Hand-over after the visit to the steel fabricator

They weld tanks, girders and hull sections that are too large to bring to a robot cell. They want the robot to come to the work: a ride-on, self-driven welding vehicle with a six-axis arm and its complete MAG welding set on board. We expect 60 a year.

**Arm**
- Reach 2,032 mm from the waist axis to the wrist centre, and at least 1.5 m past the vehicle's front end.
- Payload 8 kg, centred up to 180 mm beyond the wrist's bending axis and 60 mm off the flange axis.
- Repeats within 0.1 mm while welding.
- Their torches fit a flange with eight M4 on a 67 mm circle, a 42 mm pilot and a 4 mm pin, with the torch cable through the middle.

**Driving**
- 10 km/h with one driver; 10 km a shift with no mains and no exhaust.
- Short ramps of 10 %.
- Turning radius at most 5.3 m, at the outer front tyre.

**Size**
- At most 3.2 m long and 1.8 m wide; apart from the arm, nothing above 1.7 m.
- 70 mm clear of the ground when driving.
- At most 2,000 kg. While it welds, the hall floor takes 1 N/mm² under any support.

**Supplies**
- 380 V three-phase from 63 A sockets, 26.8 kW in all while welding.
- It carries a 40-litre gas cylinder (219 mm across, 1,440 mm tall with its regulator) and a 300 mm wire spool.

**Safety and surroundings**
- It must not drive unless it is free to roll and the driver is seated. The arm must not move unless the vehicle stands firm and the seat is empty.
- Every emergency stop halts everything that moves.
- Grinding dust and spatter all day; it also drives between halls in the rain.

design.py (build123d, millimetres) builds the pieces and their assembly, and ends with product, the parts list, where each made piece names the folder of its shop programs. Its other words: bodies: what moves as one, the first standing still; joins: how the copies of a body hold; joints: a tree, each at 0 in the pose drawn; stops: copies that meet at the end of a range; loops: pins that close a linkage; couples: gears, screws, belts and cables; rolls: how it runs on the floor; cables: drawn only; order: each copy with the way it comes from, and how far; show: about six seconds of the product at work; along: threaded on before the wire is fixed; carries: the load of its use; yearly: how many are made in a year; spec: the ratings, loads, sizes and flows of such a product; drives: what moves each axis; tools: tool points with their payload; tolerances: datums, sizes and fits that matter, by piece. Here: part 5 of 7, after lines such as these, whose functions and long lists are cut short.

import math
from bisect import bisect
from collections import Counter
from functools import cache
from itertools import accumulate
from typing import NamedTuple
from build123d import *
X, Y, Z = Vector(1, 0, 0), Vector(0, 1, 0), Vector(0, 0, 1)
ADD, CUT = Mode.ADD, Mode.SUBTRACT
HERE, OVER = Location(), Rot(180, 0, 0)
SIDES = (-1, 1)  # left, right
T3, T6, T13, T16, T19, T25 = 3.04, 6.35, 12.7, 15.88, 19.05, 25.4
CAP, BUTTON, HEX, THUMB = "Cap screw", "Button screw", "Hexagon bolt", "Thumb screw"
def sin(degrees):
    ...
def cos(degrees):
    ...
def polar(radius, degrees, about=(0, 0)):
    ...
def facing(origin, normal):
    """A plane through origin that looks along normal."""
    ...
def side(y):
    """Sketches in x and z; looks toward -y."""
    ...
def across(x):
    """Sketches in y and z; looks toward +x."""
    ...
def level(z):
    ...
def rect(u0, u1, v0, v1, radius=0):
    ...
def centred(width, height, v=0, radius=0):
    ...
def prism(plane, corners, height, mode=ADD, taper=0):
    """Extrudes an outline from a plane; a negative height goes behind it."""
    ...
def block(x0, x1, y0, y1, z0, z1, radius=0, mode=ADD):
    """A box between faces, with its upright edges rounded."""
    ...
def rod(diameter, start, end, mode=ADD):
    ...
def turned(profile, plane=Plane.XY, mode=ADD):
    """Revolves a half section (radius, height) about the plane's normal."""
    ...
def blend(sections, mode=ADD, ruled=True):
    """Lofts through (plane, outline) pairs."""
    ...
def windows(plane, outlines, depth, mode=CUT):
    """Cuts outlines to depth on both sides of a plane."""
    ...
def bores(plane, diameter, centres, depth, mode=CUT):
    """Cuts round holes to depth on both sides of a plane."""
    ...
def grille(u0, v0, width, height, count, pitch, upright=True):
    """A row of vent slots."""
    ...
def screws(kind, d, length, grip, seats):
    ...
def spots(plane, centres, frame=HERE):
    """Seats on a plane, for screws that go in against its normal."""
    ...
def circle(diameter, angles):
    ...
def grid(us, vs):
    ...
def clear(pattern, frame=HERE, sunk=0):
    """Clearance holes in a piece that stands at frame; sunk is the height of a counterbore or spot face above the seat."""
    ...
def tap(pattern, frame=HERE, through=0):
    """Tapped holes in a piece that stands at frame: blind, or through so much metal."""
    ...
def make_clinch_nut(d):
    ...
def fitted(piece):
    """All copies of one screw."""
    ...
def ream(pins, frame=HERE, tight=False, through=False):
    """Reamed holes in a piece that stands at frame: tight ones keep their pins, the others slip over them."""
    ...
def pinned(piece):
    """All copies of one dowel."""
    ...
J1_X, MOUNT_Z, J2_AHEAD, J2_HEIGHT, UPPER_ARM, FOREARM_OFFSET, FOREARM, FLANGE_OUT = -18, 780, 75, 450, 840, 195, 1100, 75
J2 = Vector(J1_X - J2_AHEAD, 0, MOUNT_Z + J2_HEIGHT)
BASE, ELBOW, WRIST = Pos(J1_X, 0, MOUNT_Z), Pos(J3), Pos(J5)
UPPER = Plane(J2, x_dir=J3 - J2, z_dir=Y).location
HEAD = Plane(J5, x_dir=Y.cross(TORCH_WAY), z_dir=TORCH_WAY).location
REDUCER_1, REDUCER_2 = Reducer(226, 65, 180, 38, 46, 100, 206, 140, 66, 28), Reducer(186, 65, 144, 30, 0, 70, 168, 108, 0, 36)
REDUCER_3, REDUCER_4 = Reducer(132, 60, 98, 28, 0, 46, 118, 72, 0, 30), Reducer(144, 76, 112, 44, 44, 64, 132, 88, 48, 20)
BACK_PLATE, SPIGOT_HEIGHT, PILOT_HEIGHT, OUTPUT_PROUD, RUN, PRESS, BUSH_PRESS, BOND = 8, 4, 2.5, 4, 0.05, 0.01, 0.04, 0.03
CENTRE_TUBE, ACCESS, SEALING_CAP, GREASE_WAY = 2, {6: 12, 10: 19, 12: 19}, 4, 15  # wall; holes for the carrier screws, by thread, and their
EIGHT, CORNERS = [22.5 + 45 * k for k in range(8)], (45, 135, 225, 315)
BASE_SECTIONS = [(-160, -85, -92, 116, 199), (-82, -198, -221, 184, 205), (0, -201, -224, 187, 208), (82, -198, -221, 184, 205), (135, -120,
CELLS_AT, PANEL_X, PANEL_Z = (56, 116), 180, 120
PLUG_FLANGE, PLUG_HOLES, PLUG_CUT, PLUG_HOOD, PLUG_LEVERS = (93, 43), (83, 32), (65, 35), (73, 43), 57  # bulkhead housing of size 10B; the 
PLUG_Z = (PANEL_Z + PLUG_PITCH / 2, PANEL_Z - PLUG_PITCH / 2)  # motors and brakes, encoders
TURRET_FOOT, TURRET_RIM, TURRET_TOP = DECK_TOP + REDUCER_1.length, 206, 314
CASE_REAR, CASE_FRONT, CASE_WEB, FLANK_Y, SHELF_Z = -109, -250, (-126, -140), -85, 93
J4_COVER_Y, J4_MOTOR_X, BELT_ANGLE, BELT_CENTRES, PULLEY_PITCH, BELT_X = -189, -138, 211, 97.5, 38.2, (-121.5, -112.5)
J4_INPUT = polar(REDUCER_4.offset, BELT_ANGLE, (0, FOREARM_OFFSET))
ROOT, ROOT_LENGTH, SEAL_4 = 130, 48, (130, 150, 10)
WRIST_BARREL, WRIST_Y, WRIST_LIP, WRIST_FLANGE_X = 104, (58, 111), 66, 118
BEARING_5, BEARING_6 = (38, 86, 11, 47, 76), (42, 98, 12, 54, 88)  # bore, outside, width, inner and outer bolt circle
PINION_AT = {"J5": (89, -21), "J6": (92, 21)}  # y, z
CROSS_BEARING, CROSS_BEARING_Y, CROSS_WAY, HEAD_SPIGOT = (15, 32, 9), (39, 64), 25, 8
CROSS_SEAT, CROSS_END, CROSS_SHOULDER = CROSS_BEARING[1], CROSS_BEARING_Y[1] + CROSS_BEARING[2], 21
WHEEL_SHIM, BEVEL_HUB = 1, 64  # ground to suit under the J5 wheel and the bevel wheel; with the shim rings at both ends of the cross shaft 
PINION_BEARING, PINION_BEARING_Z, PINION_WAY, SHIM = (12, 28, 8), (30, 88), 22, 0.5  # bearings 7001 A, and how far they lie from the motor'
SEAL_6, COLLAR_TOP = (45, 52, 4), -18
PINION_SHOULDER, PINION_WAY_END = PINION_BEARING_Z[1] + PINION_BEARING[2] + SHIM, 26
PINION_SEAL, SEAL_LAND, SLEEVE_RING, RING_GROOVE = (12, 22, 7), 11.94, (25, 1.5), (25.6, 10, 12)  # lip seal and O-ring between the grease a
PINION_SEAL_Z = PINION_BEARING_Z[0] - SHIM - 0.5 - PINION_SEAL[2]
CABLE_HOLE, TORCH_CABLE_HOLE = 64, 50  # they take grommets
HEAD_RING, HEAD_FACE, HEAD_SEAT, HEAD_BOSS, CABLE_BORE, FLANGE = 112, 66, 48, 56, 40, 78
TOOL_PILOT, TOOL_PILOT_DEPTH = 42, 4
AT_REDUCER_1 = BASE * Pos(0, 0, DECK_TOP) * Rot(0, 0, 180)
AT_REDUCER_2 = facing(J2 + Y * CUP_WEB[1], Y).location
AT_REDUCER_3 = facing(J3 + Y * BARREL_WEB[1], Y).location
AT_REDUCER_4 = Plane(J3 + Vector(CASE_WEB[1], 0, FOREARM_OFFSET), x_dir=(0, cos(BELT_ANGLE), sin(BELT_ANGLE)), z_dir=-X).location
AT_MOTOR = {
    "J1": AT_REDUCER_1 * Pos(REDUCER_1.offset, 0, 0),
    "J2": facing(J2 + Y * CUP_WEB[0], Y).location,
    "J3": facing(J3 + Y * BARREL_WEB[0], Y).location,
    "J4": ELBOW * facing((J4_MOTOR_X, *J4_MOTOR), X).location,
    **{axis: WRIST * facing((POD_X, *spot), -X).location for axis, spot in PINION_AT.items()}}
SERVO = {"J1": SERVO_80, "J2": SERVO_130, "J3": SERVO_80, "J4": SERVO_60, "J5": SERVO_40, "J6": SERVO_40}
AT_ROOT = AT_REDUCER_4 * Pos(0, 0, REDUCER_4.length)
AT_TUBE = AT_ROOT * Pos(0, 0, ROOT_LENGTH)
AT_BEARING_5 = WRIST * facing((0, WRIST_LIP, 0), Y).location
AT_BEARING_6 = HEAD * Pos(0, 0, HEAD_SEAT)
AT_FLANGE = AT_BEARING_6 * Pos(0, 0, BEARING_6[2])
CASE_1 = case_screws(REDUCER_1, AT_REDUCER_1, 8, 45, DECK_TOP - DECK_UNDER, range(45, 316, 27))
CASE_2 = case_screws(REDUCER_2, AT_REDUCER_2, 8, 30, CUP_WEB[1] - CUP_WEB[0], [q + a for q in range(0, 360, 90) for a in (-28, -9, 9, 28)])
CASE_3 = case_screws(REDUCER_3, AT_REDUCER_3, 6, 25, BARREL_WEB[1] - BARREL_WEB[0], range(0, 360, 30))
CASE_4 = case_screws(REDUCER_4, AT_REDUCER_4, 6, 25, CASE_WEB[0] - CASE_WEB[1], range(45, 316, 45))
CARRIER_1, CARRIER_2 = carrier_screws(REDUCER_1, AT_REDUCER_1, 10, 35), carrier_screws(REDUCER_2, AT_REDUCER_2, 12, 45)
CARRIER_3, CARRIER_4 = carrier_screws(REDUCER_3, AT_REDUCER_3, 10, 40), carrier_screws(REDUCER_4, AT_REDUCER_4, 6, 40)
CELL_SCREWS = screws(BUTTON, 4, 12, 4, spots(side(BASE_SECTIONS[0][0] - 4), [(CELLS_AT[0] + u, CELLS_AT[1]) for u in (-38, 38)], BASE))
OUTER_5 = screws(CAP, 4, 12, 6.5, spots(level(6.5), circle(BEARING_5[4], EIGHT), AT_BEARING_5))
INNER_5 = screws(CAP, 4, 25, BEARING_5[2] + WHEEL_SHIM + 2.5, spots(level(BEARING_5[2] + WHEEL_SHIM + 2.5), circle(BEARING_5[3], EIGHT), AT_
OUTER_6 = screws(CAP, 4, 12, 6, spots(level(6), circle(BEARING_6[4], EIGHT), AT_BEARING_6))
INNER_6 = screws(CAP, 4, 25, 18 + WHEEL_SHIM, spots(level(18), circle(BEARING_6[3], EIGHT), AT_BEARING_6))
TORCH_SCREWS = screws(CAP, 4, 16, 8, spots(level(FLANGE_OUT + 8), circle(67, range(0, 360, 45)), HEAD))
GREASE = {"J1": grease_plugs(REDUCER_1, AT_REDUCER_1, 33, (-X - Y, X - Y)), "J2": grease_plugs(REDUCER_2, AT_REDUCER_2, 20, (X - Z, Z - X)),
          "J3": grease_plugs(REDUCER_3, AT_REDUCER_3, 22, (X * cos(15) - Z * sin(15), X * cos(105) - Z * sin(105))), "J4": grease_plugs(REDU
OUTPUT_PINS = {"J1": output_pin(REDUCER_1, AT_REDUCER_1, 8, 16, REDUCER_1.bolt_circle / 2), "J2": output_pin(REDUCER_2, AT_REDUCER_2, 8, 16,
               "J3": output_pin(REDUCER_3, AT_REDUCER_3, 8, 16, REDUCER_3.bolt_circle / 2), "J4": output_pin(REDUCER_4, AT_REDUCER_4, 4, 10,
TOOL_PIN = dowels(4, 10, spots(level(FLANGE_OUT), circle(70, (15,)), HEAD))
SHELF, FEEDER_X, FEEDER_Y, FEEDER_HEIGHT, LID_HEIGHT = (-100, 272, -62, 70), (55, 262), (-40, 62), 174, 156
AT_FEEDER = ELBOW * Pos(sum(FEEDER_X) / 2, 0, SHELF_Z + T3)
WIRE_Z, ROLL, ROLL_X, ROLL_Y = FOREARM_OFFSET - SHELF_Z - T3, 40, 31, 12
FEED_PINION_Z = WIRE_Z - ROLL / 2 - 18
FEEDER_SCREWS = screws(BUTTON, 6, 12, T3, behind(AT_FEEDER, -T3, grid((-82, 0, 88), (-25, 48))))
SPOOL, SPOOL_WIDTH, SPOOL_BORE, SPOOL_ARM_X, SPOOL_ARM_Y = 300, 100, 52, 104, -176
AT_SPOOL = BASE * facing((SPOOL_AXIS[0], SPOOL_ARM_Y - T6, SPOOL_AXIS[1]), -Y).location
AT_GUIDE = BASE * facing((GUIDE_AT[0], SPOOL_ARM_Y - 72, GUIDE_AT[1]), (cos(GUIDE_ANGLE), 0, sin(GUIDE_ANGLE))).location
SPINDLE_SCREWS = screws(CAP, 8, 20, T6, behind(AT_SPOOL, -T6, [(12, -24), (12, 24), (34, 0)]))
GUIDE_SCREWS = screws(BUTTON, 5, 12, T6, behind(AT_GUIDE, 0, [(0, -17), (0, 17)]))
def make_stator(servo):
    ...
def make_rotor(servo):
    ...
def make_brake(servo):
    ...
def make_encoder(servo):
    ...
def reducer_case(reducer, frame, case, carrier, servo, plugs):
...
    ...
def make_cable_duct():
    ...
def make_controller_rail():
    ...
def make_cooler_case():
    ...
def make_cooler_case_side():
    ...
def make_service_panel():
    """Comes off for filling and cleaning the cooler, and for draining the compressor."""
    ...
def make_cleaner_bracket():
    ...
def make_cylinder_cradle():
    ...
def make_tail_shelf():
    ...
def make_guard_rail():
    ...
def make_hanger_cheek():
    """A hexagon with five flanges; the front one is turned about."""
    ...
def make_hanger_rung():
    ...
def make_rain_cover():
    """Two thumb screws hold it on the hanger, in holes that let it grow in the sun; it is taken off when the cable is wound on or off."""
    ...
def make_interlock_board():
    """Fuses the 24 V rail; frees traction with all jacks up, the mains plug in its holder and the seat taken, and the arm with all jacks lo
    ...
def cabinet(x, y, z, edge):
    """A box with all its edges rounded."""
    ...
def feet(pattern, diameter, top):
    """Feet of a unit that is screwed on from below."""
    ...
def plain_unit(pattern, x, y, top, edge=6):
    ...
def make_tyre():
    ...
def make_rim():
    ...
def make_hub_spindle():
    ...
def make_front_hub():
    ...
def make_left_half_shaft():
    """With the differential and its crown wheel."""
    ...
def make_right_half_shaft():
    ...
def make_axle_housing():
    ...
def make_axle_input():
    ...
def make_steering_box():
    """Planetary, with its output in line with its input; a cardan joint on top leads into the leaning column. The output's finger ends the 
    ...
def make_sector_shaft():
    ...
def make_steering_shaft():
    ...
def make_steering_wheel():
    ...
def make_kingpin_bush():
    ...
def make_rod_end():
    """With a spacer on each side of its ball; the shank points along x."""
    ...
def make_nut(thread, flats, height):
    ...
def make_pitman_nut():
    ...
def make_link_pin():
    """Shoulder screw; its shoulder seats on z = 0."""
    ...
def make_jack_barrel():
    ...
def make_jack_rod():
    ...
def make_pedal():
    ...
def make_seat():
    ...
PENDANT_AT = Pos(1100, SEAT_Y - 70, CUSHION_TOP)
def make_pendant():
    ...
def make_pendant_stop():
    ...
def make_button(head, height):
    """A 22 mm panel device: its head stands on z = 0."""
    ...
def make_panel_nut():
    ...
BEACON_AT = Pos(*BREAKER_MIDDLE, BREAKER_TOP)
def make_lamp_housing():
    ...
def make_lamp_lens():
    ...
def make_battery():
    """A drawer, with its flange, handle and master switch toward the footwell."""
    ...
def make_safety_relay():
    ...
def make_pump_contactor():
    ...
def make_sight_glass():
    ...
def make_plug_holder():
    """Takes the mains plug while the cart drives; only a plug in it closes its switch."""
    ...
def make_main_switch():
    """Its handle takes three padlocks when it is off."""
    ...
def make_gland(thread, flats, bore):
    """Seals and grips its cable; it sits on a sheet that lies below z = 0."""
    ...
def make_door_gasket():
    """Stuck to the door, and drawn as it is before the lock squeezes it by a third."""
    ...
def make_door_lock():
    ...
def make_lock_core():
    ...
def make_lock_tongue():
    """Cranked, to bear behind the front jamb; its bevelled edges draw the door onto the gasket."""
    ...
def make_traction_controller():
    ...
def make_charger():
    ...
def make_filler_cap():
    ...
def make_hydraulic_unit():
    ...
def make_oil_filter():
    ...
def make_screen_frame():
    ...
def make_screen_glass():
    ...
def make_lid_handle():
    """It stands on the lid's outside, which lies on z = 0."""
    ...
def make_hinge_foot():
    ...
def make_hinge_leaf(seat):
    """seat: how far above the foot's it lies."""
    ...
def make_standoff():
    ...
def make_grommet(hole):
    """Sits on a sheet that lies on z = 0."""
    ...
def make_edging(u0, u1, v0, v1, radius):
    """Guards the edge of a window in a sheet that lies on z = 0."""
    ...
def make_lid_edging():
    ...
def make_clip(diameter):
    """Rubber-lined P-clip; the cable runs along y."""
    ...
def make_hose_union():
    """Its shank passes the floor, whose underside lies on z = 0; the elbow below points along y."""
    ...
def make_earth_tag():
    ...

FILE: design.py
def make_breaker_panel():
    with BuildPart() as part:
        block(-117, 117, -162, 162, 0, 6, 4)
        for v, width in ((-80, 108), (20, 190), (110, 150)):
            block(-width / 2, width / 2, v - 40, v + 30, 6, 76, 3)
        clear(BREAKER_SCREWS, AT_BREAKER)
    return part.part


def make_transformer():
    x, y, top = (625, 900), (290, 540), 920
    with BuildPart() as part:
        cabinet(x, y, (CASE_TOP, top), 5)
        block(x[0] - 23, x[1] + 23, y[0] + 15, y[1] - 15, CASE_TOP, CASE_TOP + 4)
        windows(across(x[0]), [slot for v in (320, 430) for slot in grille(v, 660, 80, 6, 7, 18, upright=False)] + [rect(340, 490, 850, 885, 6)], 3)
        windows(side(y[1]), [rect(u, u + 70, 835, 895, 3) for u in (680, 775)] + [slot for u in (665, 780) for slot in grille(u, 660, 80, 6, 6, 18, upright=False)], 3)
        bores(side(y[1]), 24, [(715, 795), (810, 795)], 8, ADD)
        block(x[0] - 2, x[1] + 2, y[0] - 2, y[1] + 2, top - 14, top + 1, 7)  # lid
        bores(side(y[1]), 9, grid((705, 820), (CASE_TOP + 14,)), 2.5, ADD)  # screw heads
        bores(across(x[0]), 9, grid((360, 470), (CASE_TOP + 14,)), 2.5, ADD)
        clear(TRANSFORMER_SCREWS)
    return part.part


def make_controller():
    with BuildPart() as part:
        cabinet((CONTROLLER_X[0] + 20, CONTROLLER_X[1]), CONTROLLER_Y, CONTROLLER_Z, 4)
        x, z = CONTROLLER_X[0] + 70, CONTROLLER_Z[1] - 30
        rod(20, (x, CONTROLLER_Y[0] - 10, z), (x, CONTROLLER_Y[1] + 10, z))
        add(Solid.make_torus(17, 4.5, facing((x, CONTROLLER_Y[1] + 26, z), X)))  # lifting eye; the left one is taken out of its boss beside the screen cabinet
        tap(CONTROLLER_SCREWS)
        tap(CONTROLLER_DOOR_SCREWS)
    return part.part


CONTROLLER_STOP = (-142, CONTROLLER_Z[1] - 70)


@cache
def make_controller_stop():
    with BuildPart() as part:
        turned([(0, -12), (10, -12), (10, -6), (7, -6), (7, 10), (20, 10), (20, 26, 5), (0, 26)], facing((CONTROLLER_X[0], *CONTROLLER_STOP), -X))
    return part.part


def make_controller_door():
    face, (low, high) = across(CONTROLLER_X[0]), CONTROLLER_Z
    with BuildPart() as part:
        prism(face, rect(CONTROLLER_Y[0] + 5, CONTROLLER_Y[1] - 5, low + 5, high - 5, 5), 20)
        bores(face, 130, [(70, 1090)], 6, ADD)
        windows(face.offset(-6), [[polar(r, a + way * 7, (70, 1090)) for r, way in ((22, -1), (58, -1), (58, 1), (22, 1))] for a in range(0, 360, 30)], 3)  # fan guard
        prism(face, rect(-178, -18, high - 118, high - 14, 3), -2)  # operator panel
        bores(face, 30, [(y, high - 60) for y in (-90, -50)], 16, ADD)
        bores(face, 24, [(-262, 1060)], 5, ADD)  # latch
        prism(face, rect(-48, -6, 916, 964, 3), -6)  # socket flap
        for z in (low + 40, high - 90):
            rod(9, (CONTROLLER_X[0] + 14, CONTROLLER_Y[1] - 3, z), (CONTROLLER_X[0] + 14, CONTROLLER_Y[1] - 3, z + 50))  # hinge
        prism(face, rect(-262, -192, high - 115, high - 35, 4), -8)
        bores(face.offset(-8), 50, [(-227, high - 75)], 8, ADD)  # its breaker
        bores(face, 24, [CONTROLLER_STOP], 10, ADD)
        add(make_controller_stop(), mode=CUT)
        for z in (920, high - 70):
            windows(face, grille(4, z, 8, 40, 9, 14), 3)
        clear(CONTROLLER_DOOR_SCREWS)
    return part.part


# ---------------------------------------------------------------- The welding set

def make_welding_source():
    (x0, x1), (y0, y1), (low, high) = SOURCE_X, SOURCE_Y, SOURCE_Z
    with BuildPart() as part:
        cabinet(SOURCE_X, SOURCE_Y, SOURCE_Z, 14)
        feet(SOURCE_SCREWS, 50, low + 10)
        for y in (y0 + 45, y1 - 15):
            prism(side(y), [(x0 + 30, high - 2), (x0 + 66, high + 60, 50), (x1 - 66, high + 60, 50), (x1 - 30, high - 2), (x1 - 60, high - 2), (x1 - 82, high + 36, 24), (x0 + 82, high + 36, 24), (x0 + 60, high - 2)], 30)
        windows(side(y0), grille(x0 + 22, 330, x1 - x0 - 44, 11, 9, 23, upright=False), 8)
        bores(side(y0), 36, [(x0 + 60, 268), (x1 - 130, 268), (x1 - 60, 268)], 14, ADD)
    return part.part


def make_source_panel():
    face = side(SOURCE_Y[0])
    with BuildPart() as part:
        prism(face, rect(SOURCE_X[0] + 22, SOURCE_X[1] - 28, 556, 712, 8), 3)
        windows(face.offset(3), [rect(u, u + 56, 664, 694) for u in (2130, 2204)], 1)
        bores(face.offset(11), 38, [(2312, 664)], 9, ADD)
        bores(face.offset(3), 20, [(2205, 582), (2236, 582)], 2, ADD)
    return part.part


def make_water_cooler():
    with BuildPart() as part:
        plain_unit(COOLER_SCREWS, (586, 835), (290, 540), 600)
        block(650, 790, 460, 541, 520, 601, mode=CUT)
        windows(across(586), [rect(440, 490, 480, 520, 3), rect(335, 365, 475, 530, 3)], 3)  # switch and display
        turned([(0, 0), (18, 0), (18, 10), (24, 10), (24, 26, 3), (0, 26)], Plane((720, 505, 520)))  # filler
    return part.part


def make_compressor():
    with BuildPart() as part:
        for y in (345, 485):
            turned([(0, 0), (62, 0, 30), (62, 275, 30), (0, 275)], facing((862, y, FLOOR_Z + 90), X))
        block(875, 1125, 305, 525, FLOOR_Z + 8, FLOOR_Z + 34, 8)
        cabinet((885, 1115), (340, 490), (FLOOR_Z + 135, 520), 25)
        feet(COMPRESSOR_SCREWS, 26, FLOOR_Z + 16)
    return part.part


def make_torch_cleaner():
    (x0, x1), (y0, y1), (low, high) = CLEANER_X, CLEANER_Y, CLEANER_Z
    with BuildPart() as part:
        cabinet(CLEANER_X, CLEANER_Y, (low, high - 70), 4)
        block(x0 + 15, x1 - 15, y0 + 20, y1 - 90, high - 70, high - 12, 4)
        turned([(0, 0), (24, 0), (24, 50), (9, 50), (9, 70), (0, 70)], Plane(((x0 + x1) / 2, y1 - 45, high - 70)))
        block(x0 - 3, x0 + 45, y0 - 2, y1 + 2, low + 40, high - 68, 5)  # hood of the wire cutter
        block(x0 + 60, x1 + 2, y1 - 18, y1 + 2, low + 10, high - 12, 2)  # side cover
        bores(side(y1 + 2), 7, grid((x0 + 68,), (low + 60, low + 130, low + 200)), 2, ADD)
        tap(CLEANER_SCREWS)
    return part.part


def make_gas_cylinder():
    r = CYLINDER / 2
    with BuildPart() as part:
        turned([(0, 0), (r, 0, 16), (r, 1200, 130), (40, 1262, 20), (40, 1285), (0, 1285)])
        turned(rect(30, 50, 1252, 1278, 3))  # neck ring
    return part.part


@cache
def make_cylinder_ring():
    with BuildPart() as part:
        turned([(CYLINDER / 2, -7), (CYLINDER / 2 + 10, -7, 5), (CYLINDER / 2 + 10, 7, 5), (CYLINDER / 2, 7)])
    return part.part


def make_regulator():
    with BuildPart() as part:
        turned([(0, 1285), (17, 1285), (17, 1345), (8, 1345), (8, 1358), (32, 1358), (32, 1372, 5), (0, 1372)])
        rod(22, (0, 0, 1318), (100, 0, 1318))
        rod(56, (100, -36, 1318), (100, 30, 1318))
        rod(10, (100, 0, 1318), (100, 0, 1370))
        rod(52, (100, -14, 1390), (100, 14, 1390))
        rod(14, (100, 0, 1318), (150, 0, 1318))
        rod(20, (150, 0, 1290), (150, 0, 1440))
    return part.part


def make_robot_plug(z):
    """Size 10B, with its hood and its two locking levers."""
    face, (length, width) = PANEL_X + T6, PLUG_HOOD
    with BuildPart() as part:
        prism(across(face), centred(*PLUG_FLANGE, z, 4), 6)
        prism(across(PANEL_X - 12), centred(PLUG_CUT[0] - 2, PLUG_CUT[1] - 2, z, 3), 20)
        blend([(across(x), centred(length, width - less, z, 6)) for x, less in ((face + 6, 0), (PANEL_X + 80, 0), (PANEL_X + 100, 6))])
        for s in SIDES:
            block(face + 20, face + 34, *sorted((s * 12, s * 52)), z - PLUG_LEVERS / 2, z + PLUG_LEVERS / 2, 3)
            block(face + 19, face + 35, *sorted((s * length / 2, s * 47)), z - width / 2 - 2, z + width / 2 + 2, mode=CUT)
        rod(28, (PANEL_X + 99, 0, z), (PANEL_X + 135, 0, z))
        clear(PLUG_SCREWS, BASE)
    return part.part


def make_cell_box():
    (x, z), face = CELLS_AT, side(BASE_SECTIONS[0][0])
    with BuildPart() as part:
        prism(face, rect(x - 44, x + 44, z - 39, z + 39, 6), 4)
        prism(face, rect(x - 26, x + 24, z - 28, z + 28, 6), -60)
        clear(CELL_SCREWS, BASE)
    return part.part


FEEDER_HALF = (FEEDER_X[1] - FEEDER_X[0]) / 2
ROLLS = grid((-ROLL_X, ROLL_X), (WIRE_Z - ROLL / 2 - 0.1, WIRE_Z + ROLL / 2 + 0.1))
FEED_PINION = 2 * (math.hypot(ROLL_X, ROLLS[0][1] - FEED_PINION_Z) - ROLL / 2 - 0.3)


def make_feeder_case():
    with BuildPart() as part:
        cabinet((-FEEDER_HALF, FEEDER_HALF), FEEDER_Y, (0, FEEDER_HEIGHT), 4)
        block(5 - FEEDER_HALF, FEEDER_HALF - 5, FEEDER_Y[0] - 1, ROLL_Y + 8, 16, FEEDER_HEIGHT - 5, mode=CUT)
        rod(16, (-FEEDER_HALF - 1, 0, WIRE_Z), (FEEDER_HALF + 1, 0, WIRE_Z), CUT)
        rod(30, (0, ROLL_Y + 7, FEED_PINION_Z), (0, FEEDER_Y[1] - 6, FEED_PINION_Z), CUT)
        windows(side(FEEDER_Y[1]), [slot for u in (-88, 6) for slot in grille(u, 20, 82, 7, 4, 16, upright=False)], 3)
        tap(FEEDER_SCREWS, AT_FEEDER)
    return part.part


def make_feeder_lid():
    """It stands open."""
    half, y = FEEDER_HALF - 2, FEEDER_Y[0]
    with BuildPart() as part:
        block(-half, half, y, y + 34, FEEDER_HEIGHT, FEEDER_HEIGHT + LID_HEIGHT, 3)
        block(2 - half, half - 2, y - 1, y + 32, FEEDER_HEIGHT + 2, FEEDER_HEIGHT + LID_HEIGHT - 2, mode=CUT)
        windows(side(y + 33), [rect(-62, 62, FEEDER_HEIGHT + 50, FEEDER_HEIGHT + 118, 14)], 5)
        rod(44, (0, y + 32, FEEDER_HEIGHT + 122), (0, y + 34, FEEDER_HEIGHT + 122))
        rod(22, (0, y + 18, FEEDER_HEIGHT + 122), (0, y + 37, FEEDER_HEIGHT + 122))  # latch
        block(-8, 38, y + 14, y + 18, FEEDER_HEIGHT + 114, FEEDER_HEIGHT + 130)
    return part.part


def make_feed_plate():
    """With the wire guides, the roll pins and the two pressure levers."""
    with BuildPart() as part:
        prism(side(ROLL_Y + 8), rect(-78, 78, 28, 160, 12), 8 - RUN)
        for s in SIDES:
            block(*sorted((s * 54, s * 78)), -12, ROLL_Y + 1, WIRE_Z - 16, WIRE_Z + 16)
            rod(16, (s * 70, 0, WIRE_Z), (s * (FEEDER_HALF + 2), 0, WIRE_Z))
            rod(24, (s * FEEDER_HALF, 0, WIRE_Z), (s * (FEEDER_HALF + 28 + 26 * (s > 0)), 0, WIRE_Z))
            rod(18, (s * 66, 0, WIRE_Z), (s * 66, 0, 168))
            prism(side(ROLL_Y + 1), [(s * 2, 128, 3), (s * 8, 128), (s * 14, 143, 8), (s * 44, 146), (s * 58, 152), (s * 58, 164), (s * 30, 162, 20), (s * 2, 146, 10)], 16)  # pressure lever
        for centre in ROLLS:
            turned([(0, -1), (5, -1), (5, 20 + RUN), (9, 20 + RUN), (9, 24), (0, 24)], facing((centre[0], ROLL_Y, centre[1]), -Y))
        bores(side(ROLL_Y), 10 + 2 * RUN, [(0, FEED_PINION_Z)], 10)
    return part.part


@cache
def make_feed_roll():
    """With the groove for the wire."""
    r = ROLL / 2
    with BuildPart() as part:
        turned([(5 + RUN / 2, 0), (r, 0), (r, ROLL_Y - 0.6), (r - 0.8, ROLL_Y), (r, ROLL_Y + 0.6), (r, 20), (5 + RUN / 2, 20)])
    return part.part


def make_feed_pinion():
    """With the armature of its motor."""
    with BuildPart() as part:
        turned([(0, -42), (14.5, -42), (14.5, -8 - RUN), (5, -8 - RUN), (5, 0), (FEED_PINION / 2, 0), (FEED_PINION / 2, 10), (0, 10)])
    return part.part


def make_spool_spindle():
    with BuildPart() as part:
        turned([(0, 0), (48, 0), (48, 20), (10, 20), (10, SPOOL_WIDTH + 34), (13, SPOOL_WIDTH + 34), (13, SPOOL_WIDTH + 48), (0, SPOOL_WIDTH + 48)])
        tap(SPINDLE_SCREWS, AT_SPOOL)
        tap(SPOOL_COVER_SCREW, AT_SPOOL)
    return part.part


SPOOL_COVER_SCREW = screws(BUTTON, 6, 12, 3, spots(level(SPOOL_WIDTH + 51), [(0, 0)], AT_SPOOL))
SPOOL_SEAT = 24


def make_spool_hub():
    with BuildPart() as part:
        turned([(10 + RUN, 20), (55, 20), (55, SPOOL_SEAT), (25, SPOOL_SEAT), (25, SPOOL_WIDTH + 34), (10 + RUN, SPOOL_WIDTH + 34)])
    return part.part


def make_spool_nut():
    with BuildPart() as part:
        turned(rect(25, 38, SPOOL_SEAT + SPOOL_WIDTH, SPOOL_WIDTH + 34))
    return part.part


def make_wire_spool():
    r, top = SPOOL / 2, SPOOL_SEAT + SPOOL_WIDTH
    with BuildPart() as part:
        turned([(SPOOL_BORE / 2, SPOOL_SEAT), (r, SPOOL_SEAT), (r, SPOOL_SEAT + 5), (r - 14, SPOOL_SEAT + 5), (r - 14, top - 5), (r, top - 5), (r, top), (SPOOL_BORE / 2, top)])
        extrude([level(top) * sector(44, 88, angle + 4, 52) for angle in range(0, 360, 60)], 60, dir=-Z, mode=CUT)
        extrude([level(top) * sector(100, r - 8, angle + 1, 18) for angle in range(0, 360, 20)], 3, dir=-Z, mode=CUT)
    return part.part


def make_spool_cover():
    r, top = 175, SPOOL_WIDTH + 51
    with BuildPart() as part:
        turned([(0, top), (r - 6, top, 22), (r, 12), (r - 3, 12), (r - 9, top - 3, 19), (0, top - 3)])
        rod(36, (*polar(130, 30), 66), (*polar(190, 30), 66), CUT)  # the wire leaves here
        clear(SPOOL_COVER_SCREW, AT_SPOOL)
    return part.part


def make_wire_inlet():
    with BuildPart() as part:
        prism(level(T6), rect(-11, 11, -25, 25, 8), 10)
        turned([(0, 0), (6, 0), (6, T6 + 1), (11, T6 + 1), (11, 62), (7, 74), (0, 74)])
        rod(3, (0, 0, -1), (0, 0, 75), CUT)
        tap(GUIDE_SCREWS, AT_GUIDE)
    return part.part


NECK_BEND, NECK_AT = 22, 455
AT_NOZZLE = Pos(0, 0, NECK_AT) * Rot(NECK_BEND, 0, 0) * Pos(0, 0, 32)


def make_shock_sensor():
    ribs = [p for z in (128, 146, 164) for p in ((49, z), (45, z + 2), (45, z + 6), (49, z + 8))]
    with BuildPart() as part:
        turned([(14, FLANGE_OUT), (53, FLANGE_OUT, 3), (53, 112), (49, 118), *ribs, (49, 178), (36, 200), (15, 200), (15, 182), (14, 182)])
        turned(rect(14, (TOOL_PILOT - RUN) / 2, FLANGE_OUT - TOOL_PILOT_DEPTH + 0.5, FLANGE_OUT))
        clear(TORCH_SCREWS, HEAD, sunk=130)
        ream(TOOL_PIN, HEAD)
    return part.part


def make_torch_body():
    with BuildPart() as part:
        turned([(0, 184), (15, 184), (15, 200), (24, 200), (24, 224), (27, 226), (27, 262), (24, 264), (24, 310), (19, 318), (19, 350), (14.5, 400), (0, 400)])
    return part.part


def make_torch_neck():
    with BuildPart() as part:
        with BuildLine() as path:
            FilletPolyline((0, 0, 400), (0, 0, NECK_AT), AT_NOZZLE.position, radius=120)
        with BuildSketch(level(400)):
            Circle(12)
        sweep(path=path.line)
    return part.part


def make_nozzle():
    """With the contact tip inside."""
    with BuildPart() as part:
        turned([(0, 0), (14, 0), (14, 50), (10, 72), (8.5, 72), (8.5, 40), (3, 40), (3, 71), (0, 71)])
    return part.part


# ================================================================ Assembly

REDUCERS = {"J1": (REDUCER_1, AT_REDUCER_1, CASE_1, CARRIER_1), "J2": (REDUCER_2, AT_REDUCER_2, CASE_2, CARRIER_2),
            "J3": (REDUCER_3, AT_REDUCER_3, CASE_3, CARRIER_3), "J4": (REDUCER_4, AT_REDUCER_4, CASE_4, CARRIER_4)}
AT_INPUT = {axis: frame * Pos(reducer.offset, 0, 0) for axis, (reducer, frame, *_) in REDUCERS.items()}
AT_BELT = ELBOW * Plane((BELT_X[0], *J4_INPUT), x_dir=(0, cos(BELT_ANGLE), sin(BELT_ANGLE)), z_dir=X).location
AT_CROSS = WRIST * facing((0, 0, 0), Y).location
AT_FEED_PINION = AT_FEEDER * facing((0, ROLL_Y, FEED_PINION_Z), -Y).location
ROLL_AT = [AT_FEEDER * facing((x, ROLL_Y, z), -Y).location for x, z in ROLLS]

PINION_BEARING_AT = [AT_MOTOR[axis] * Pos(0, 0, z) for axis in PINION_AT for z in PINION_BEARING_Z]
PINION_SHIM_AT = [AT_MOTOR[axis] * Pos(0, 0, z - SHIM) for axis in PINION_AT for z in (PINION_BEARING_Z[0], PINION_SHOULDER)]  # end play, mounting distance
CAP_AT = {axis: spots(level(BACK_PLATE - SEALING_CAP), circle(reducer.bolt_circle, EIGHT), frame) for axis, (reducer, frame, *_) in REDUCERS.items()}
BUSH_AT = [at * turn * Pos(0, 0, KNUCKLE_HEIGHT / 2) for at in KNUCKLE_AT.values() for turn in (HERE, OVER)]
AT_CYLINDER = Pos(*CYLINDER_AT, CYLINDER_FOOT)


def make_reducer_case(axis):
    return reducer_case(*REDUCERS[axis], SERVO[axis], GREASE[axis])


def make_reducer_output(axis):
    reducer, frame, _, carrier = REDUCERS[axis]
    return reducer_output(reducer, frame, carrier, OUTPUT_PINS[axis])


def make_reducer_input(axis):
    reducer, frame, *_ = REDUCERS[axis]
    return reducer_input(reducer, None if axis == "J4" else SERVO[axis], (AT_INPUT[axis].position - AT_MOTOR[axis].position).length)


if __name__ == "__main__":
    assembly = Compound(children=[
        *[at * make_beam_side() for at in (HERE, RIGHT_BEAM_SIDE)],  # Beam side
        HERE * make_beam_top(),  # Beam top-1
        HERE * make_beam_belly(),  # Beam belly-1
        HERE * make_beam_front(),  # Beam front-1
        HERE * make_pedestal_seat(),  # Pedestal seat-1
        *[at * make_pedestal_shim() for at in SHIM_AT],  # Pedestal shim
        HERE * make_pedestal(),  # Pedestal-1
        HERE * make_battery_shelf(),  # Battery shelf-1
        HERE * make_floor(),  # Floor-1
        *[Pos(x, 0, 0) * make_floor_rib() for x in RIB_X],  # Floor rib
        *[Pos(0, y, 0) * make_wheel_house() for y in (0, 2 * HOUSE_Y - T25)],  # Wheel house
        HERE * make_left_deck(),  # Left deck-1
        HERE * make_right_deck(),  # Right deck-1
        HERE * make_bulkhead(),  # Bulkhead-1
        *[at * make_jack_post() for at in JACK_AT[:2]],  # Jack post
        HERE * make_toe_board(),  # Toe board-1
        HERE * make_earth_lug(),  # Earth lug-1
        *[at * make_front_stay() for at in STAY_AT[:2]],  # Front stay
        *[at * make_rear_stay() for at in STAY_AT[2:]],  # Rear stay
        HERE * make_hanger_post(),  # Hanger post-1
        Pos(*STAND_AT, FLOOR_Z) * make_cylinder_stand(),  # Cylinder stand-1
        HERE * make_cylinder_yoke(),  # Cylinder yoke-1
        HERE * make_cylinder_keeper(),  # Cylinder keeper-1
        HERE * make_cylinder_cradle(),  # Cylinder cradle-1
        Pos(0, 0, AXLE_Z) * make_front_axle(),  # Front axle-1
        *[Pos(0, y, 0) * make_axle_tower() for y in (0, 2 * BEAM_Y + T19)],  # Axle tower
        *[at * Pos(0, 0, z) * make_kingpin_lug() for at in KNUCKLE_AT.values() for z in (AXLE_HEIGHT / 2, -AXLE_HEIGHT / 2 - T19)],  # Kingpin lug
        *[at * make_kingpin() for at in KINGPIN_AT.values()],  # Kingpin
        *[seat * OVER * make_ring(10.5, 30, 2.5) for seat in KINGPIN_SCREWS.seats],  # Kingpin washer
        *[at * make_knuckle() for at in KNUCKLE_AT.values()],  # Knuckle
        *[at * make_hub_carrier() for at in KNUCKLE_AT.values()],  # Hub carrier
        *[at * make_steering_arm() for at in ARM_AT.values()],  # Steering arm
        *[at * make_kingpin_bush() for at in BUSH_AT],  # Kingpin bush
        TRACK_ROD_AT * make_track_rod(),  # Track rod-1
        DRAG_LINK_AT * make_drag_link(),  # Drag link-1
        Pos(*GEARBOX, 0) * make_pitman_arm(),  # Pitman arm-1
        Pos(*GEARBOX, ARM_Z) * OVER * make_ring(*PITMAN_WASHER),  # Pitman washer-1
        Pos(*GEARBOX, ARM_Z - PITMAN_WASHER[2]) * OVER * make_pitman_nut(),  # Pitman nut-1
        *[at * make_link_pin() for at in LINK_PINS],  # Link pin
        *[at * make_rod_end() for at in ROD_END_AT],  # Rod end
        *[at * across(LINK_START - LOCK_NUT[1]).location * make_nut(LINK_PIN, *LOCK_NUT) for at in ROD_END_AT],  # Lock nut
        AT_GEARBOX * make_steering_box(),  # Steering box-1
        AT_GEARBOX * make_sector_shaft(),  # Sector shaft-1
        AT_COLUMN * make_steering_shaft(),  # Steering shaft-1
        AT_HANDWHEEL * make_steering_wheel(),  # Steering wheel-1
        *[WHEEL_AT[0, s] * make_hub_spindle() for s in SIDES],  # Hub spindle
        *[WHEEL_AT[0, s] * make_front_hub() for s in SIDES],  # Front hub
        AT_AXLE * make_axle_housing(),  # Axle housing-1
        WHEEL_AT[WHEELBASE, -1] * make_left_half_shaft(),  # Left half shaft-1
        WHEEL_AT[WHEELBASE, 1] * make_right_half_shaft(),  # Right half shaft-1
        AT_TRACTION * make_axle_input(),  # Axle input gear-1
        AT_TRACTION * make_stator(TRACTION_MOTOR),  # Traction stator-1
        AT_TRACTION * make_rotor(TRACTION_MOTOR),  # Traction rotor-1
        AT_TRACTION * make_brake(TRACTION_MOTOR),  # Traction brake-1
        AT_TRACTION * make_encoder(TRACTION_MOTOR),  # Traction encoder-1
        *[at * make_rim() for at in WHEEL_AT.values()],  # Rim
        *[at * make_tyre() for at in WHEEL_AT.values()],  # Tyre
        *[at * make_jack_barrel() for at in JACK_AT],  # Jack barrel
        *[at * make_jack_rod() for at in JACK_FOOT_AT],  # Jack rod
        *[at * make_jack_boss() for at in JACK_FOOT_AT],  # Jack boss
        *[at * make_jack_collar() for at in JACK_FOOT_AT],  # Jack collar
        *[at * make_jack_foot() for at in JACK_FOOT_AT],  # Jack foot
        *[at * Rot(0, -GUARD_START, 0) * Rot(0, 0, 90 + 90 * s) * Rot(0, GUARD_START, 0) * make_mudguard() for at, s in zip(GUARD_AT, SIDES * 2)],  # Mudguard
        *[at * make_mudguard_lip() for at in LIP_AT],  # Mudguard lip
        *[at * make_mudguard_saddle() for at in SADDLE_AT],  # Mudguard saddle
        *[at * make_lamp_housing() for at in LAMP_AT],  # Lamp housing
        *[at * make_lamp_lens() for at in LAMP_AT],  # Lamp lens
        *[at * make_pedestal_cover() for at in COVER_AT],  # Pedestal cover
        HERE * make_nose_panel(),  # Nose panel-1
        HERE * make_skirt_rail(),  # Skirt rail-1
        HERE * make_skirt(),  # Skirt-1
        HERE * make_skirt_strip(),  # Skirt strip-1
        *[Pos(0, y, 0) * make_cowl_side() for y in (0, COWL_WIDTH + T3)],  # Cowl side
        HERE * make_cowl_front(),  # Cowl front-1
        HERE * make_dash(),  # Dash-1
        *[at * make_cowl_tie() for at in TIE_AT],  # Cowl tie
        HERE * make_hump(),  # Hump-1
        *[Pos(0, y, 0) * make_hump_side() for y in (0, HUMP_Y[1] - HUMP_Y[0] - T3)],  # Hump side
        BUTTON_AT[0] * make_button(40, 34),  # Emergency stop-1
        *[at * make_button(24, 20) for at in BUTTON_AT[1:]],  # Dash switch
        KNEE_BUTTON_AT[0] * make_button(24, 20),  # Lamp switch-1
        KNEE_BUTTON_AT[1] * make_button(28, 17),  # Start button-1
        BEACON_AT * make_button(56, 96),  # Beacon-1
        *[at * make_panel_nut() for at in (*BUTTON_AT, BEACON_AT, AT_LOCK, AT_MANOMETER, *KNEE_BUTTON_AT)],  # Panel nut
        PEDAL_AT[0] * make_pedal(),  # Brake pedal-1
        PEDAL_AT[1] * make_pedal(),  # Accelerator-1
        *[Pos(x, 0, 0) * make_side_board() for x in BOARD_X],  # Side board
        HERE * make_sill_strip(),  # Sill strip-1
        HERE * make_seat_box(),  # Seat box-1
        *[Pos(0, y, 0) * make_seat_box_side() for y in (0, BOX_Y[1] - BOX_Y[0] - T3)],  # Seat box side
        *[Pos(0, y, 0) * make_seat_riser() for y in (BOX_Y[0] + 12, BOX_Y[1] - 36)],  # Seat riser
        HERE * make_seat_tray(),  # Seat tray-1
        AT_SEAT * make_seat(),  # Seat-1
        PENDANT_AT * make_pendant(),  # Pendant-1
        PENDANT_AT * make_pendant_stop(),  # Pendant stop button-1
        HERE * make_battery(),  # Battery-1
        HERE * make_traction_controller(),  # Traction controller-1
        HERE * make_charger(),  # Charger-1
        HERE * make_tank_bottom(),  # Tank bottom-1
        HERE * make_tank_top(),  # Tank top-1
        HERE * make_tank_outer_side(),  # Tank outer side-1
        HERE * make_tank_inner_side(),  # Tank inner side-1
        HERE * make_filler_neck(),  # Filler neck-1
        *[Pos(0, y, 0) * make_filler_side() for y in (0, FILLER_Y[1] - FILLER_Y[0] - T3)],  # Filler side
        HERE * make_filler_cap(),  # Filler cap-1
        HERE * make_cabinet_front(),  # Cabinet front-1
        HERE * make_cabinet_side(),  # Cabinet side-1
        HERE * make_filter_wall(),  # Filter wall-1
        HERE * make_cabinet_back(),  # Cabinet back-1
        *[at * make_weld_lug() for at in LUG_AT],  # Weld lug
        *[at * make_tank_boss() for at in TANK_BOSS_AT],  # Tank boss
        AT_SIGHT_GLASS * make_sight_glass(),  # Sight glass-1
        AT_MANOMETER * make_button(64, 22),  # Pressure gauge-1
        AT_RELAY * make_safety_relay(),  # Safety relay-1
        AT_CONTACTOR * make_pump_contactor(),  # Pump contactor-1
        AT_PUMP * make_hydraulic_unit(),  # Hydraulic unit-1
        AT_FILTER * make_oil_filter(),  # Oil filter-1
        AT_SCREEN * make_screen_frame(),  # Screen frame-1
        AT_SCREEN * make_screen_glass(),  # Screen glass-1
        HERE * make_screen_lid(),  # Screen lid-1
        SLOPE.location * make_lid_edging(),  # Lid edging-1
        AT_HANDLE * make_lid_handle(),  # Lid handle-1
        *[at * make_hinge_foot() for at in HINGE_AT],  # Hinge foot
        *[at * make_hinge_leaf(T3) for at in HINGE_AT],  # Hinge leaf
        *[AT_INTERLOCK * Pos(u, v) * make_standoff() for u, v in INTERLOCK_HOLES],  # Standoff
        AT_INTERLOCK * make_interlock_board(),  # Interlock board-1
        HERE * make_breaker_cabinet(),  # Breaker cabinet-1
        HERE * make_breaker_floor(),  # Breaker floor-1
        HERE * make_breaker_roof(),  # Breaker roof-1
        *[Pos(0, 0, z) * make_breaker_sill() for z in (DECK_Z + T3, BREAKER_TOP - T3 - SILL)],  # Breaker sill
        *[at * make_earth_boss() for at in EARTH_BOSS_AT],  # Earth boss
        *[at * make_earth_tag() for at in EARTH_TAG_AT],  # Earth tag
        AT_MAIN_SWITCH * make_main_switch(),  # Main switch-1
        AT_PLUG_HOLDER * make_plug_holder(),  # Plug holder-1
        *[at * make_gland(*GLANDS["M40"]) for at in GLAND_AT["M40"]],  # Gland M40
        *[at * make_gland(*GLANDS["M20"]) for at in GLAND_AT["M20"]],  # Gland M20
        *[at * Pos(0, 0, -T3) * OVER * make_nut(*GLANDS["M40"][:2], 6) for at in GLAND_AT["M40"]],  # Gland nut M40
        *[at * Pos(0, 0, -T3) * OVER * make_nut(*GLANDS["M20"][:2], 6) for at in GLAND_AT["M20"]],  # Gland nut M20
        *[at * make_hinge_foot() for at in DOOR_HINGE_AT],  # Door hinge foot
        *[at * make_hinge_leaf(DOOR_LIFT + T3) for at in DOOR_HINGE_AT],  # Door hinge leaf
        HERE * make_door_gasket(),  # Door gasket-1
        AT_LOCK * make_door_lock(),  # Door lock-1
        AT_LOCK * make_lock_core(),  # Lock core-1
        AT_LOCK * make_lock_tongue(),  # Lock tongue-1
        HERE * make_breaker_door(),  # Breaker door-1
        AT_BREAKER * make_breaker_panel(),  # Breaker panel-1
        HERE * make_cable_duct(),  # Cable duct-1
        *[Pos(x - RAIL_X[0], 0, 0) * make_controller_rail() for x in RAIL_X],  # Controller rail
        HERE * make_controller(),  # Controller-1
        HERE * make_controller_door(),  # Controller door-1
        HERE * make_controller_stop(),  # Controller stop button-1
        HERE * make_cooler_case(),  # Cooler case-1
        HERE * make_cooler_case_side(),  # Cooler case side-1
        HERE * make_service_panel(),  # Service panel-1
        HERE * make_water_cooler(),  # Water cooler-1
        HERE * make_compressor(),  # Compressor-1
        HERE * make_transformer(),  # Transformer-1
        HERE * make_cleaner_bracket(),  # Cleaner bracket-1
        HERE * make_torch_cleaner(),  # Torch cleaner-1
        AT_CYLINDER * make_gas_cylinder(),  # Gas cylinder-1
        *[AT_CYLINDER * Pos(0, 0, z) * make_cylinder_ring() for z in CYLINDER_RINGS],  # Cylinder ring
        AT_CYLINDER * make_regulator(),  # Regulator-1
        HERE * make_tail_shelf(),  # Tail shelf-1
        HERE * make_guard_rail(),  # Guard rail-1
        HERE * make_welding_source(),  # Welding source-1
        HERE * make_source_panel(),  # Source panel-1
        *[at * make_hanger_cheek() for at in CHEEK_AT],  # Hanger cheek
        *[Pos(POST_X, *polar(RUNG_CIRCLE / 2, angle, (0, HANGER_MIDDLE))) * make_hanger_rung() for angle in range(0, 360, 60)],  # Hanger rung
        HERE * make_rain_cover(),  # Rain cover-1
        *[at * make_grommet(CABLE_HOLE) for at in GROMMET_AT],  # Grommet
        side(BOX_Y[1]).location * make_edging(*BOX_WINDOW),  # Seat box edging-1
        side(TANK_Y[1] + T3).location * make_edging(*BACK_WINDOW),  # Cabinet edging-1
        AT_CLIP * make_clip(MAINS_CABLE),  # Cable clip-1
        *[at * make_clip(BRAKE_HOSE) for at in HOSE_CLIP_AT],  # Hose clip
        AT_UNION * make_hose_union(),  # Hose union-1
        AT_UNION * Pos(0, 0, T19) * make_nut(12, *UNION_NUT),  # Union nut-1
        *[at * make_clinch_nut(5) for at in NUT_AT[5]],  # Clinch nut M5
        *[at * make_clinch_nut(6) for at in NUT_AT[6]],  # Clinch nut M6
        BASE * make_base(),  # Base-1
        BASE * make_base_cover(),  # Base cover-1
        BASE * make_connector_panel(),  # Connector panel-1
        BASE * make_robot_plug(PLUG_Z[0]),  # Robot plug-1
        BASE * make_robot_plug(PLUG_Z[1]),  # Encoder plug-1
        BASE * make_cell_box(),  # Cell box-1
        BASE * make_waist_stop(),  # Waist stop-1
        BASE * Pos(0, 0, TURRET_FOOT + 1) * make_seal(TURRET_RIM, REDUCER_1.outside, 8),  # J1 seal-1
        BASE * make_turret(),  # Turret-1
        Pos(J2) * make_shoulder_cover(),  # Shoulder cover-1
        UPPER * make_upper_arm(),  # Upper arm-1
        ELBOW * make_elbow_housing(),  # Elbow housing-1
        ELBOW * make_elbow_cover(),  # Elbow cover-1
        ELBOW * make_roll_motor_cover(),  # Roll motor cover-1
        ELBOW * make_belt_cover(),  # Belt cover-1
        ELBOW * case_plane(CASE_REAR, 1).location * make_grommet(TORCH_CABLE_HOLE),  # Torch cable grommet-1
        AT_MOTOR["J4"] * make_motor_plate(),  # Motor plate-1
        AT_BELT * make_belt(),  # Belt-1
        AT_MOTOR["J4"] * Pos(0, 0, BELT_X[0] - J4_MOTOR_X) * make_pulley(),  # Pulley-1
        AT_INPUT["J4"] * Pos(0, 0, CASE_WEB[1] - BELT_X[1]) * make_pulley(flange=0),  # Plain pulley-1
        ELBOW * case_plane(CASE_FRONT, 1).location * make_seal(*SEAL_4),  # J4 seal-1
        AT_ROOT * make_forearm_root(),  # Forearm root-1
        AT_TUBE * make_forearm_tube(),  # Forearm tube-1
        WRIST * make_forearm_nose(),  # Forearm nose-1
        WRIST * make_wrist_housing(),  # Wrist housing-1
        WRIST * make_wrist_cover(),  # Wrist cover-1
        AT_CROSS * Pos(0, 0, WRIST_Y[0]) * make_seal(HEAD_BOSS, HEAD_BOSS + 10, 6),  # J5 seal-1
        HEAD * make_wrist_head(),  # Wrist head-1
        HEAD * Pos(0, 0, COLLAR_TOP + SEAL_6[2]) * OVER * make_seal(*SEAL_6),  # J6 seal-1
        AT_FLANGE * make_tool_flange(),  # Tool flange-1
        AT_MOTOR["J1"] * make_stator(SERVO["J1"]),  # J1 stator-1
        AT_MOTOR["J1"] * make_rotor(SERVO["J1"]),  # J1 rotor-1
        AT_MOTOR["J1"] * make_brake(SERVO["J1"]),  # J1 brake-1
        AT_MOTOR["J1"] * make_encoder(SERVO["J1"]),  # J1 encoder-1
        AT_REDUCER_1 * make_reducer_case("J1"),  # J1 reducer case-1
        AT_REDUCER_1 * make_reducer_output("J1"),  # J1 reducer output-1
        AT_INPUT["J1"] * make_reducer_input("J1"),  # J1 input gear-1
        AT_MOTOR["J2"] * make_stator(SERVO["J2"]),  # J2 stator-1
        AT_MOTOR["J2"] * make_rotor(SERVO["J2"]),  # J2 rotor-1
        AT_MOTOR["J2"] * make_brake(SERVO["J2"]),  # J2 brake-1
        AT_MOTOR["J2"] * make_encoder(SERVO["J2"]),  # J2 encoder-1
        AT_REDUCER_2 * make_reducer_case("J2"),  # J2 reducer case-1
        AT_REDUCER_2 * make_reducer_output("J2"),  # J2 reducer output-1
        AT_INPUT["J2"] * make_reducer_input("J2"),  # J2 input gear-1
        AT_MOTOR["J3"] * make_stator(SERVO["J3"]),  # J3 stator-1
        AT_MOTOR["J3"] * make_rotor(SERVO["J3"]),  # J3 rotor-1
        AT_MOTOR["J3"] * make_brake(SERVO["J3"]),  # J3 brake-1
        AT_MOTOR["J3"] * make_encoder(SERVO["J3"]),  # J3 encoder-1
        AT_REDUCER_3 * make_reducer_case("J3"),  # J3 reducer case-1
        AT_REDUCER_3 * make_reducer_output("J3"),  # J3 reducer output-1
        AT_INPUT["J3"] * make_reducer_input("J3"),  # J3 input gear-1
        AT_MOTOR["J4"] * make_stator(SERVO["J4"]),  # J4 stator-1
        AT_MOTOR["J4"] * make_rotor(SERVO["J4"]),  # J4 rotor-1
        AT_MOTOR["J4"] * make_brake(SERVO["J4"]),  # J4 brake-1
        AT_MOTOR["J4"] * make_encoder(SERVO["J4"]),  # J4 encoder-1
        AT_REDUCER_4 * make_reducer_case("J4"),  # J4 reducer case-1
        AT_REDUCER_4 * make_reducer_output("J4"),  # J4 reducer output-1
        AT_INPUT["J4"] * make_reducer_input("J4"),  # J4 input gear-1
        AT_MOTOR["J5"] * make_stator(SERVO["J5"]),  # J5 stator-1
        AT_MOTOR["J5"] * make_rotor(SERVO["J5"]),  # J5 rotor-1
        AT_MOTOR["J5"] * make_brake(SERVO["J5"]),  # J5 brake-1
        AT_MOTOR["J5"] * make_encoder(SERVO["J5"]),  # J5 encoder-1
        AT_MOTOR["J6"] * make_stator(SERVO["J6"]),  # J6 stator-1
        AT_MOTOR["J6"] * make_rotor(SERVO["J6"]),  # J6 rotor-1
        AT_MOTOR["J6"] * make_brake(SERVO["J6"]),  # J6 brake-1
        AT_MOTOR["J6"] * make_encoder(SERVO["J6"]),  # J6 encoder-1
        AT_BEARING_5 * crossed_roller(BEARING_5, AT_BEARING_5, OUTER_5, False),  # J5 bearing outer ring-1
        AT_BEARING_5 * crossed_roller(BEARING_5, AT_BEARING_5, INNER_5, True),  # J5 bearing inner ring-1

        AT_BEARING_6 * crossed_roller(BEARING_6, AT_BEARING_6, OUTER_6, False),  # J6 bearing outer ring-1
        AT_BEARING_6 * crossed_roller(BEARING_6, AT_BEARING_6, INNER_6, True),  # J6 bearing inner ring-1
        AT_BEARING_5 * Pos(0, 0, BEARING_5[2]) * make_j5_gear(),  # J5 hypoid wheel-1
        AT_MOTOR["J5"] * make_hypoid_pinion(),  # J5 pinion-1
        AT_CROSS * make_j6_gear(),  # J6 hypoid wheel-1
        AT_MOTOR["J6"] * make_hypoid_pinion(),  # J6 pinion-1
        *[at * make_ring(PINION_BEARING[0], 18.9, PINION_BEARING[2]) for at in PINION_BEARING_AT],  # Pinion bearing inner ring
        *[at * make_ring(19.1, *PINION_BEARING[1:]) for at in PINION_BEARING_AT],  # Pinion bearing outer ring
        *[at * make_ring(20, PINION_BEARING[1] - 0.1, SHIM) for at in PINION_SHIM_AT],  # Pinion shim
        AT_CROSS * Pos(0, 0, CROSS_END) * make_ring(26, CROSS_SEAT - 0.1, SHIM),  # Cross shim-1
        *[AT_CROSS * Pos(0, 0, y) * make_ring(CROSS_BEARING[0] + 0.1, CROSS_SHOULDER, SHIM) for y in (CROSS_BEARING_Y[0] - SHIM, CROSS_END)],  # Backlash shim
        AT_BEARING_5 * Pos(0, 0, BEARING_5[2]) * make_j5_wheel_shim(),  # J5 wheel shim-1
        AT_BEARING_6 * Pos(0, 0, -WHEEL_SHIM) * make_bevel_wheel_shim(),  # Bevel wheel shim-1
        *[at * make_sealing_cap(ACCESS[10]) for axis in ("J1", "J2", "J3") for at in CAP_AT[axis]],  # Sealing cap
        *[at * make_sealing_cap(ACCESS[6]) for at in CAP_AT["J4"]],  # Small sealing cap
        *pinned("Dowel pin 4x10"),  # Dowel pin 4x10
        *pinned("Dowel pin 8x16"),  # Dowel pin 8x16
        *pinned("Dowel pin 12x24"),  # Dowel pin 12x24
        *[AT_MOTOR[axis] * make_pinion_sleeve() for axis in PINION_AT],  # Pinion sleeve
        *[AT_MOTOR[axis] * Pos(0, 0, PINION_SEAL_Z + PINION_SEAL[2]) * OVER * make_seal(*PINION_SEAL) for axis in PINION_AT],  # Pinion seal
        *[AT_MOTOR[axis] * Pos(0, 0, sum(RING_GROOVE[1:]) / 2) * make_o_ring(*SLEEVE_RING) for axis in PINION_AT],  # Sleeve O-ring
        *[AT_MOTOR[axis] * make_pinion_spacer() for axis in PINION_AT],  # Pinion spacer
        AT_CROSS * make_cross_shaft(),  # Cross shaft-1
        AT_CROSS * Pos(0, 0, CROSS_BEARING_Y[0] + CROSS_BEARING[2]) * make_cross_spacer(),  # Cross spacer-1
        AT_CROSS * Pos(0, 0, CROSS_BEARING_Y[0] + CROSS_BEARING[2]) * make_outer_cross_spacer(),  # Outer cross spacer-1
        *[AT_CROSS * Pos(0, 0, y) * make_ring(CROSS_BEARING[0], 23.4, CROSS_BEARING[2]) for y in CROSS_BEARING_Y],  # Cross bearing inner ring
        *[AT_CROSS * Pos(0, 0, y) * make_ring(23.6, *CROSS_BEARING[1:]) for y in CROSS_BEARING_Y],  # Cross bearing outer ring
        HEAD * make_bevel_wheel(),  # Bevel wheel-1
        HEAD * make_shock_sensor(),  # Shock sensor-1
        HEAD * make_torch_body(),  # Torch body-1
        HEAD * make_torch_neck(),  # Torch neck-1
        HEAD * AT_NOZZLE * make_nozzle(),  # Nozzle-1
        ELBOW * make_feeder_shelf(),  # Feeder shelf-1
        ELBOW * make_shelf_stiffener(),  # Shelf stiffener-1
        AT_FEEDER * make_feeder_case(),  # Feeder case-1
        AT_FEEDER * make_feeder_lid(),  # Feeder lid-1
        AT_FEEDER * make_feed_plate(),  # Feed plate-1
        AT_FEED_PINION * make_feed_pinion(),  # Feed rotor-1
        *[at * make_feed_roll() for at in ROLL_AT[::2]],  # Feed roll
        *[at * make_ring(10 + RUN, ROLL, 20) for at in ROLL_AT[1::2]],  # Pressure roll
        BASE * make_spool_arm(),  # Spool arm-1
        AT_GUIDE * make_wire_inlet(),  # Wire inlet-1
        AT_SPOOL * make_spool_spindle(),  # Spool spindle-1
        AT_SPOOL * make_spool_hub(),  # Spool hub-1
        AT_SPOOL * make_wire_spool(),  # Wire spool-1
        AT_SPOOL * make_spool_nut(),  # Spool nut-1
        AT_SPOOL * make_spool_cover(),  # Spool cover-1
        *fitted("Button screw M3x6"),  # Button screw M3x6
        *fitted("Button screw M4x12"),  # Button screw M4x12
        *fitted("Button screw M5x10"),  # Button screw M5x10
        *fitted("Button screw M5x12"),  # Button screw M5x12
        *fitted("Button screw M5x16"),  # Button screw M5x16
        *fitted("Button screw M6x6"),  # Button screw M6x6
        *fitted("Button screw M6x10"),  # Button screw M6x10
        *fitted("Button screw M6x12"),  # Button screw M6x12
        *fitted("Button screw M6x16"),  # Button screw M6x16
        *fitted("Button screw M8x10"),  # Button screw M8x10
        *fitted("Button screw M8x20"),  # Button screw M8x20
        *fitted("Cap screw M3x6"),  # Cap screw M3x6
        *fitted("Cap screw M3x12"),  # Cap screw M3x12
        *fitted("Cap screw M4x12"),  # Cap screw M4x12
        *fitted("Cap screw M4x16"),  # Cap screw M4x16
        *fitted("Cap screw M4x25"),  # Cap screw M4x25
        *fitted("Cap screw M5x8"),  # Cap screw M5x8
        *fitted("Cap screw M5x12"),  # Cap screw M5x12
        *fitted("Cap screw M5x16"),  # Cap screw M5x16
        *fitted("Cap screw M6x12"),  # Cap screw M6x12
        *fitted("Cap screw M6x16"),  # Cap screw M6x16
        *fitted("Cap screw M6x25"),  # Cap screw M6x25
        *fitted("Cap screw M6x30"),  # Cap screw M6x30
        *fitted("Cap screw M6x35"),  # Cap screw M6x35
        *fitted("Cap screw M6x40"),  # Cap screw M6x40
        *fitted("Cap screw M8x16"),  # Cap screw M8x16
        *fitted("Cap screw M8x20"),  # Cap screw M8x20
        *fitted("Cap screw M8x25"),  # Cap screw M8x25
        *fitted("Cap screw M8x30"),  # Cap screw M8x30
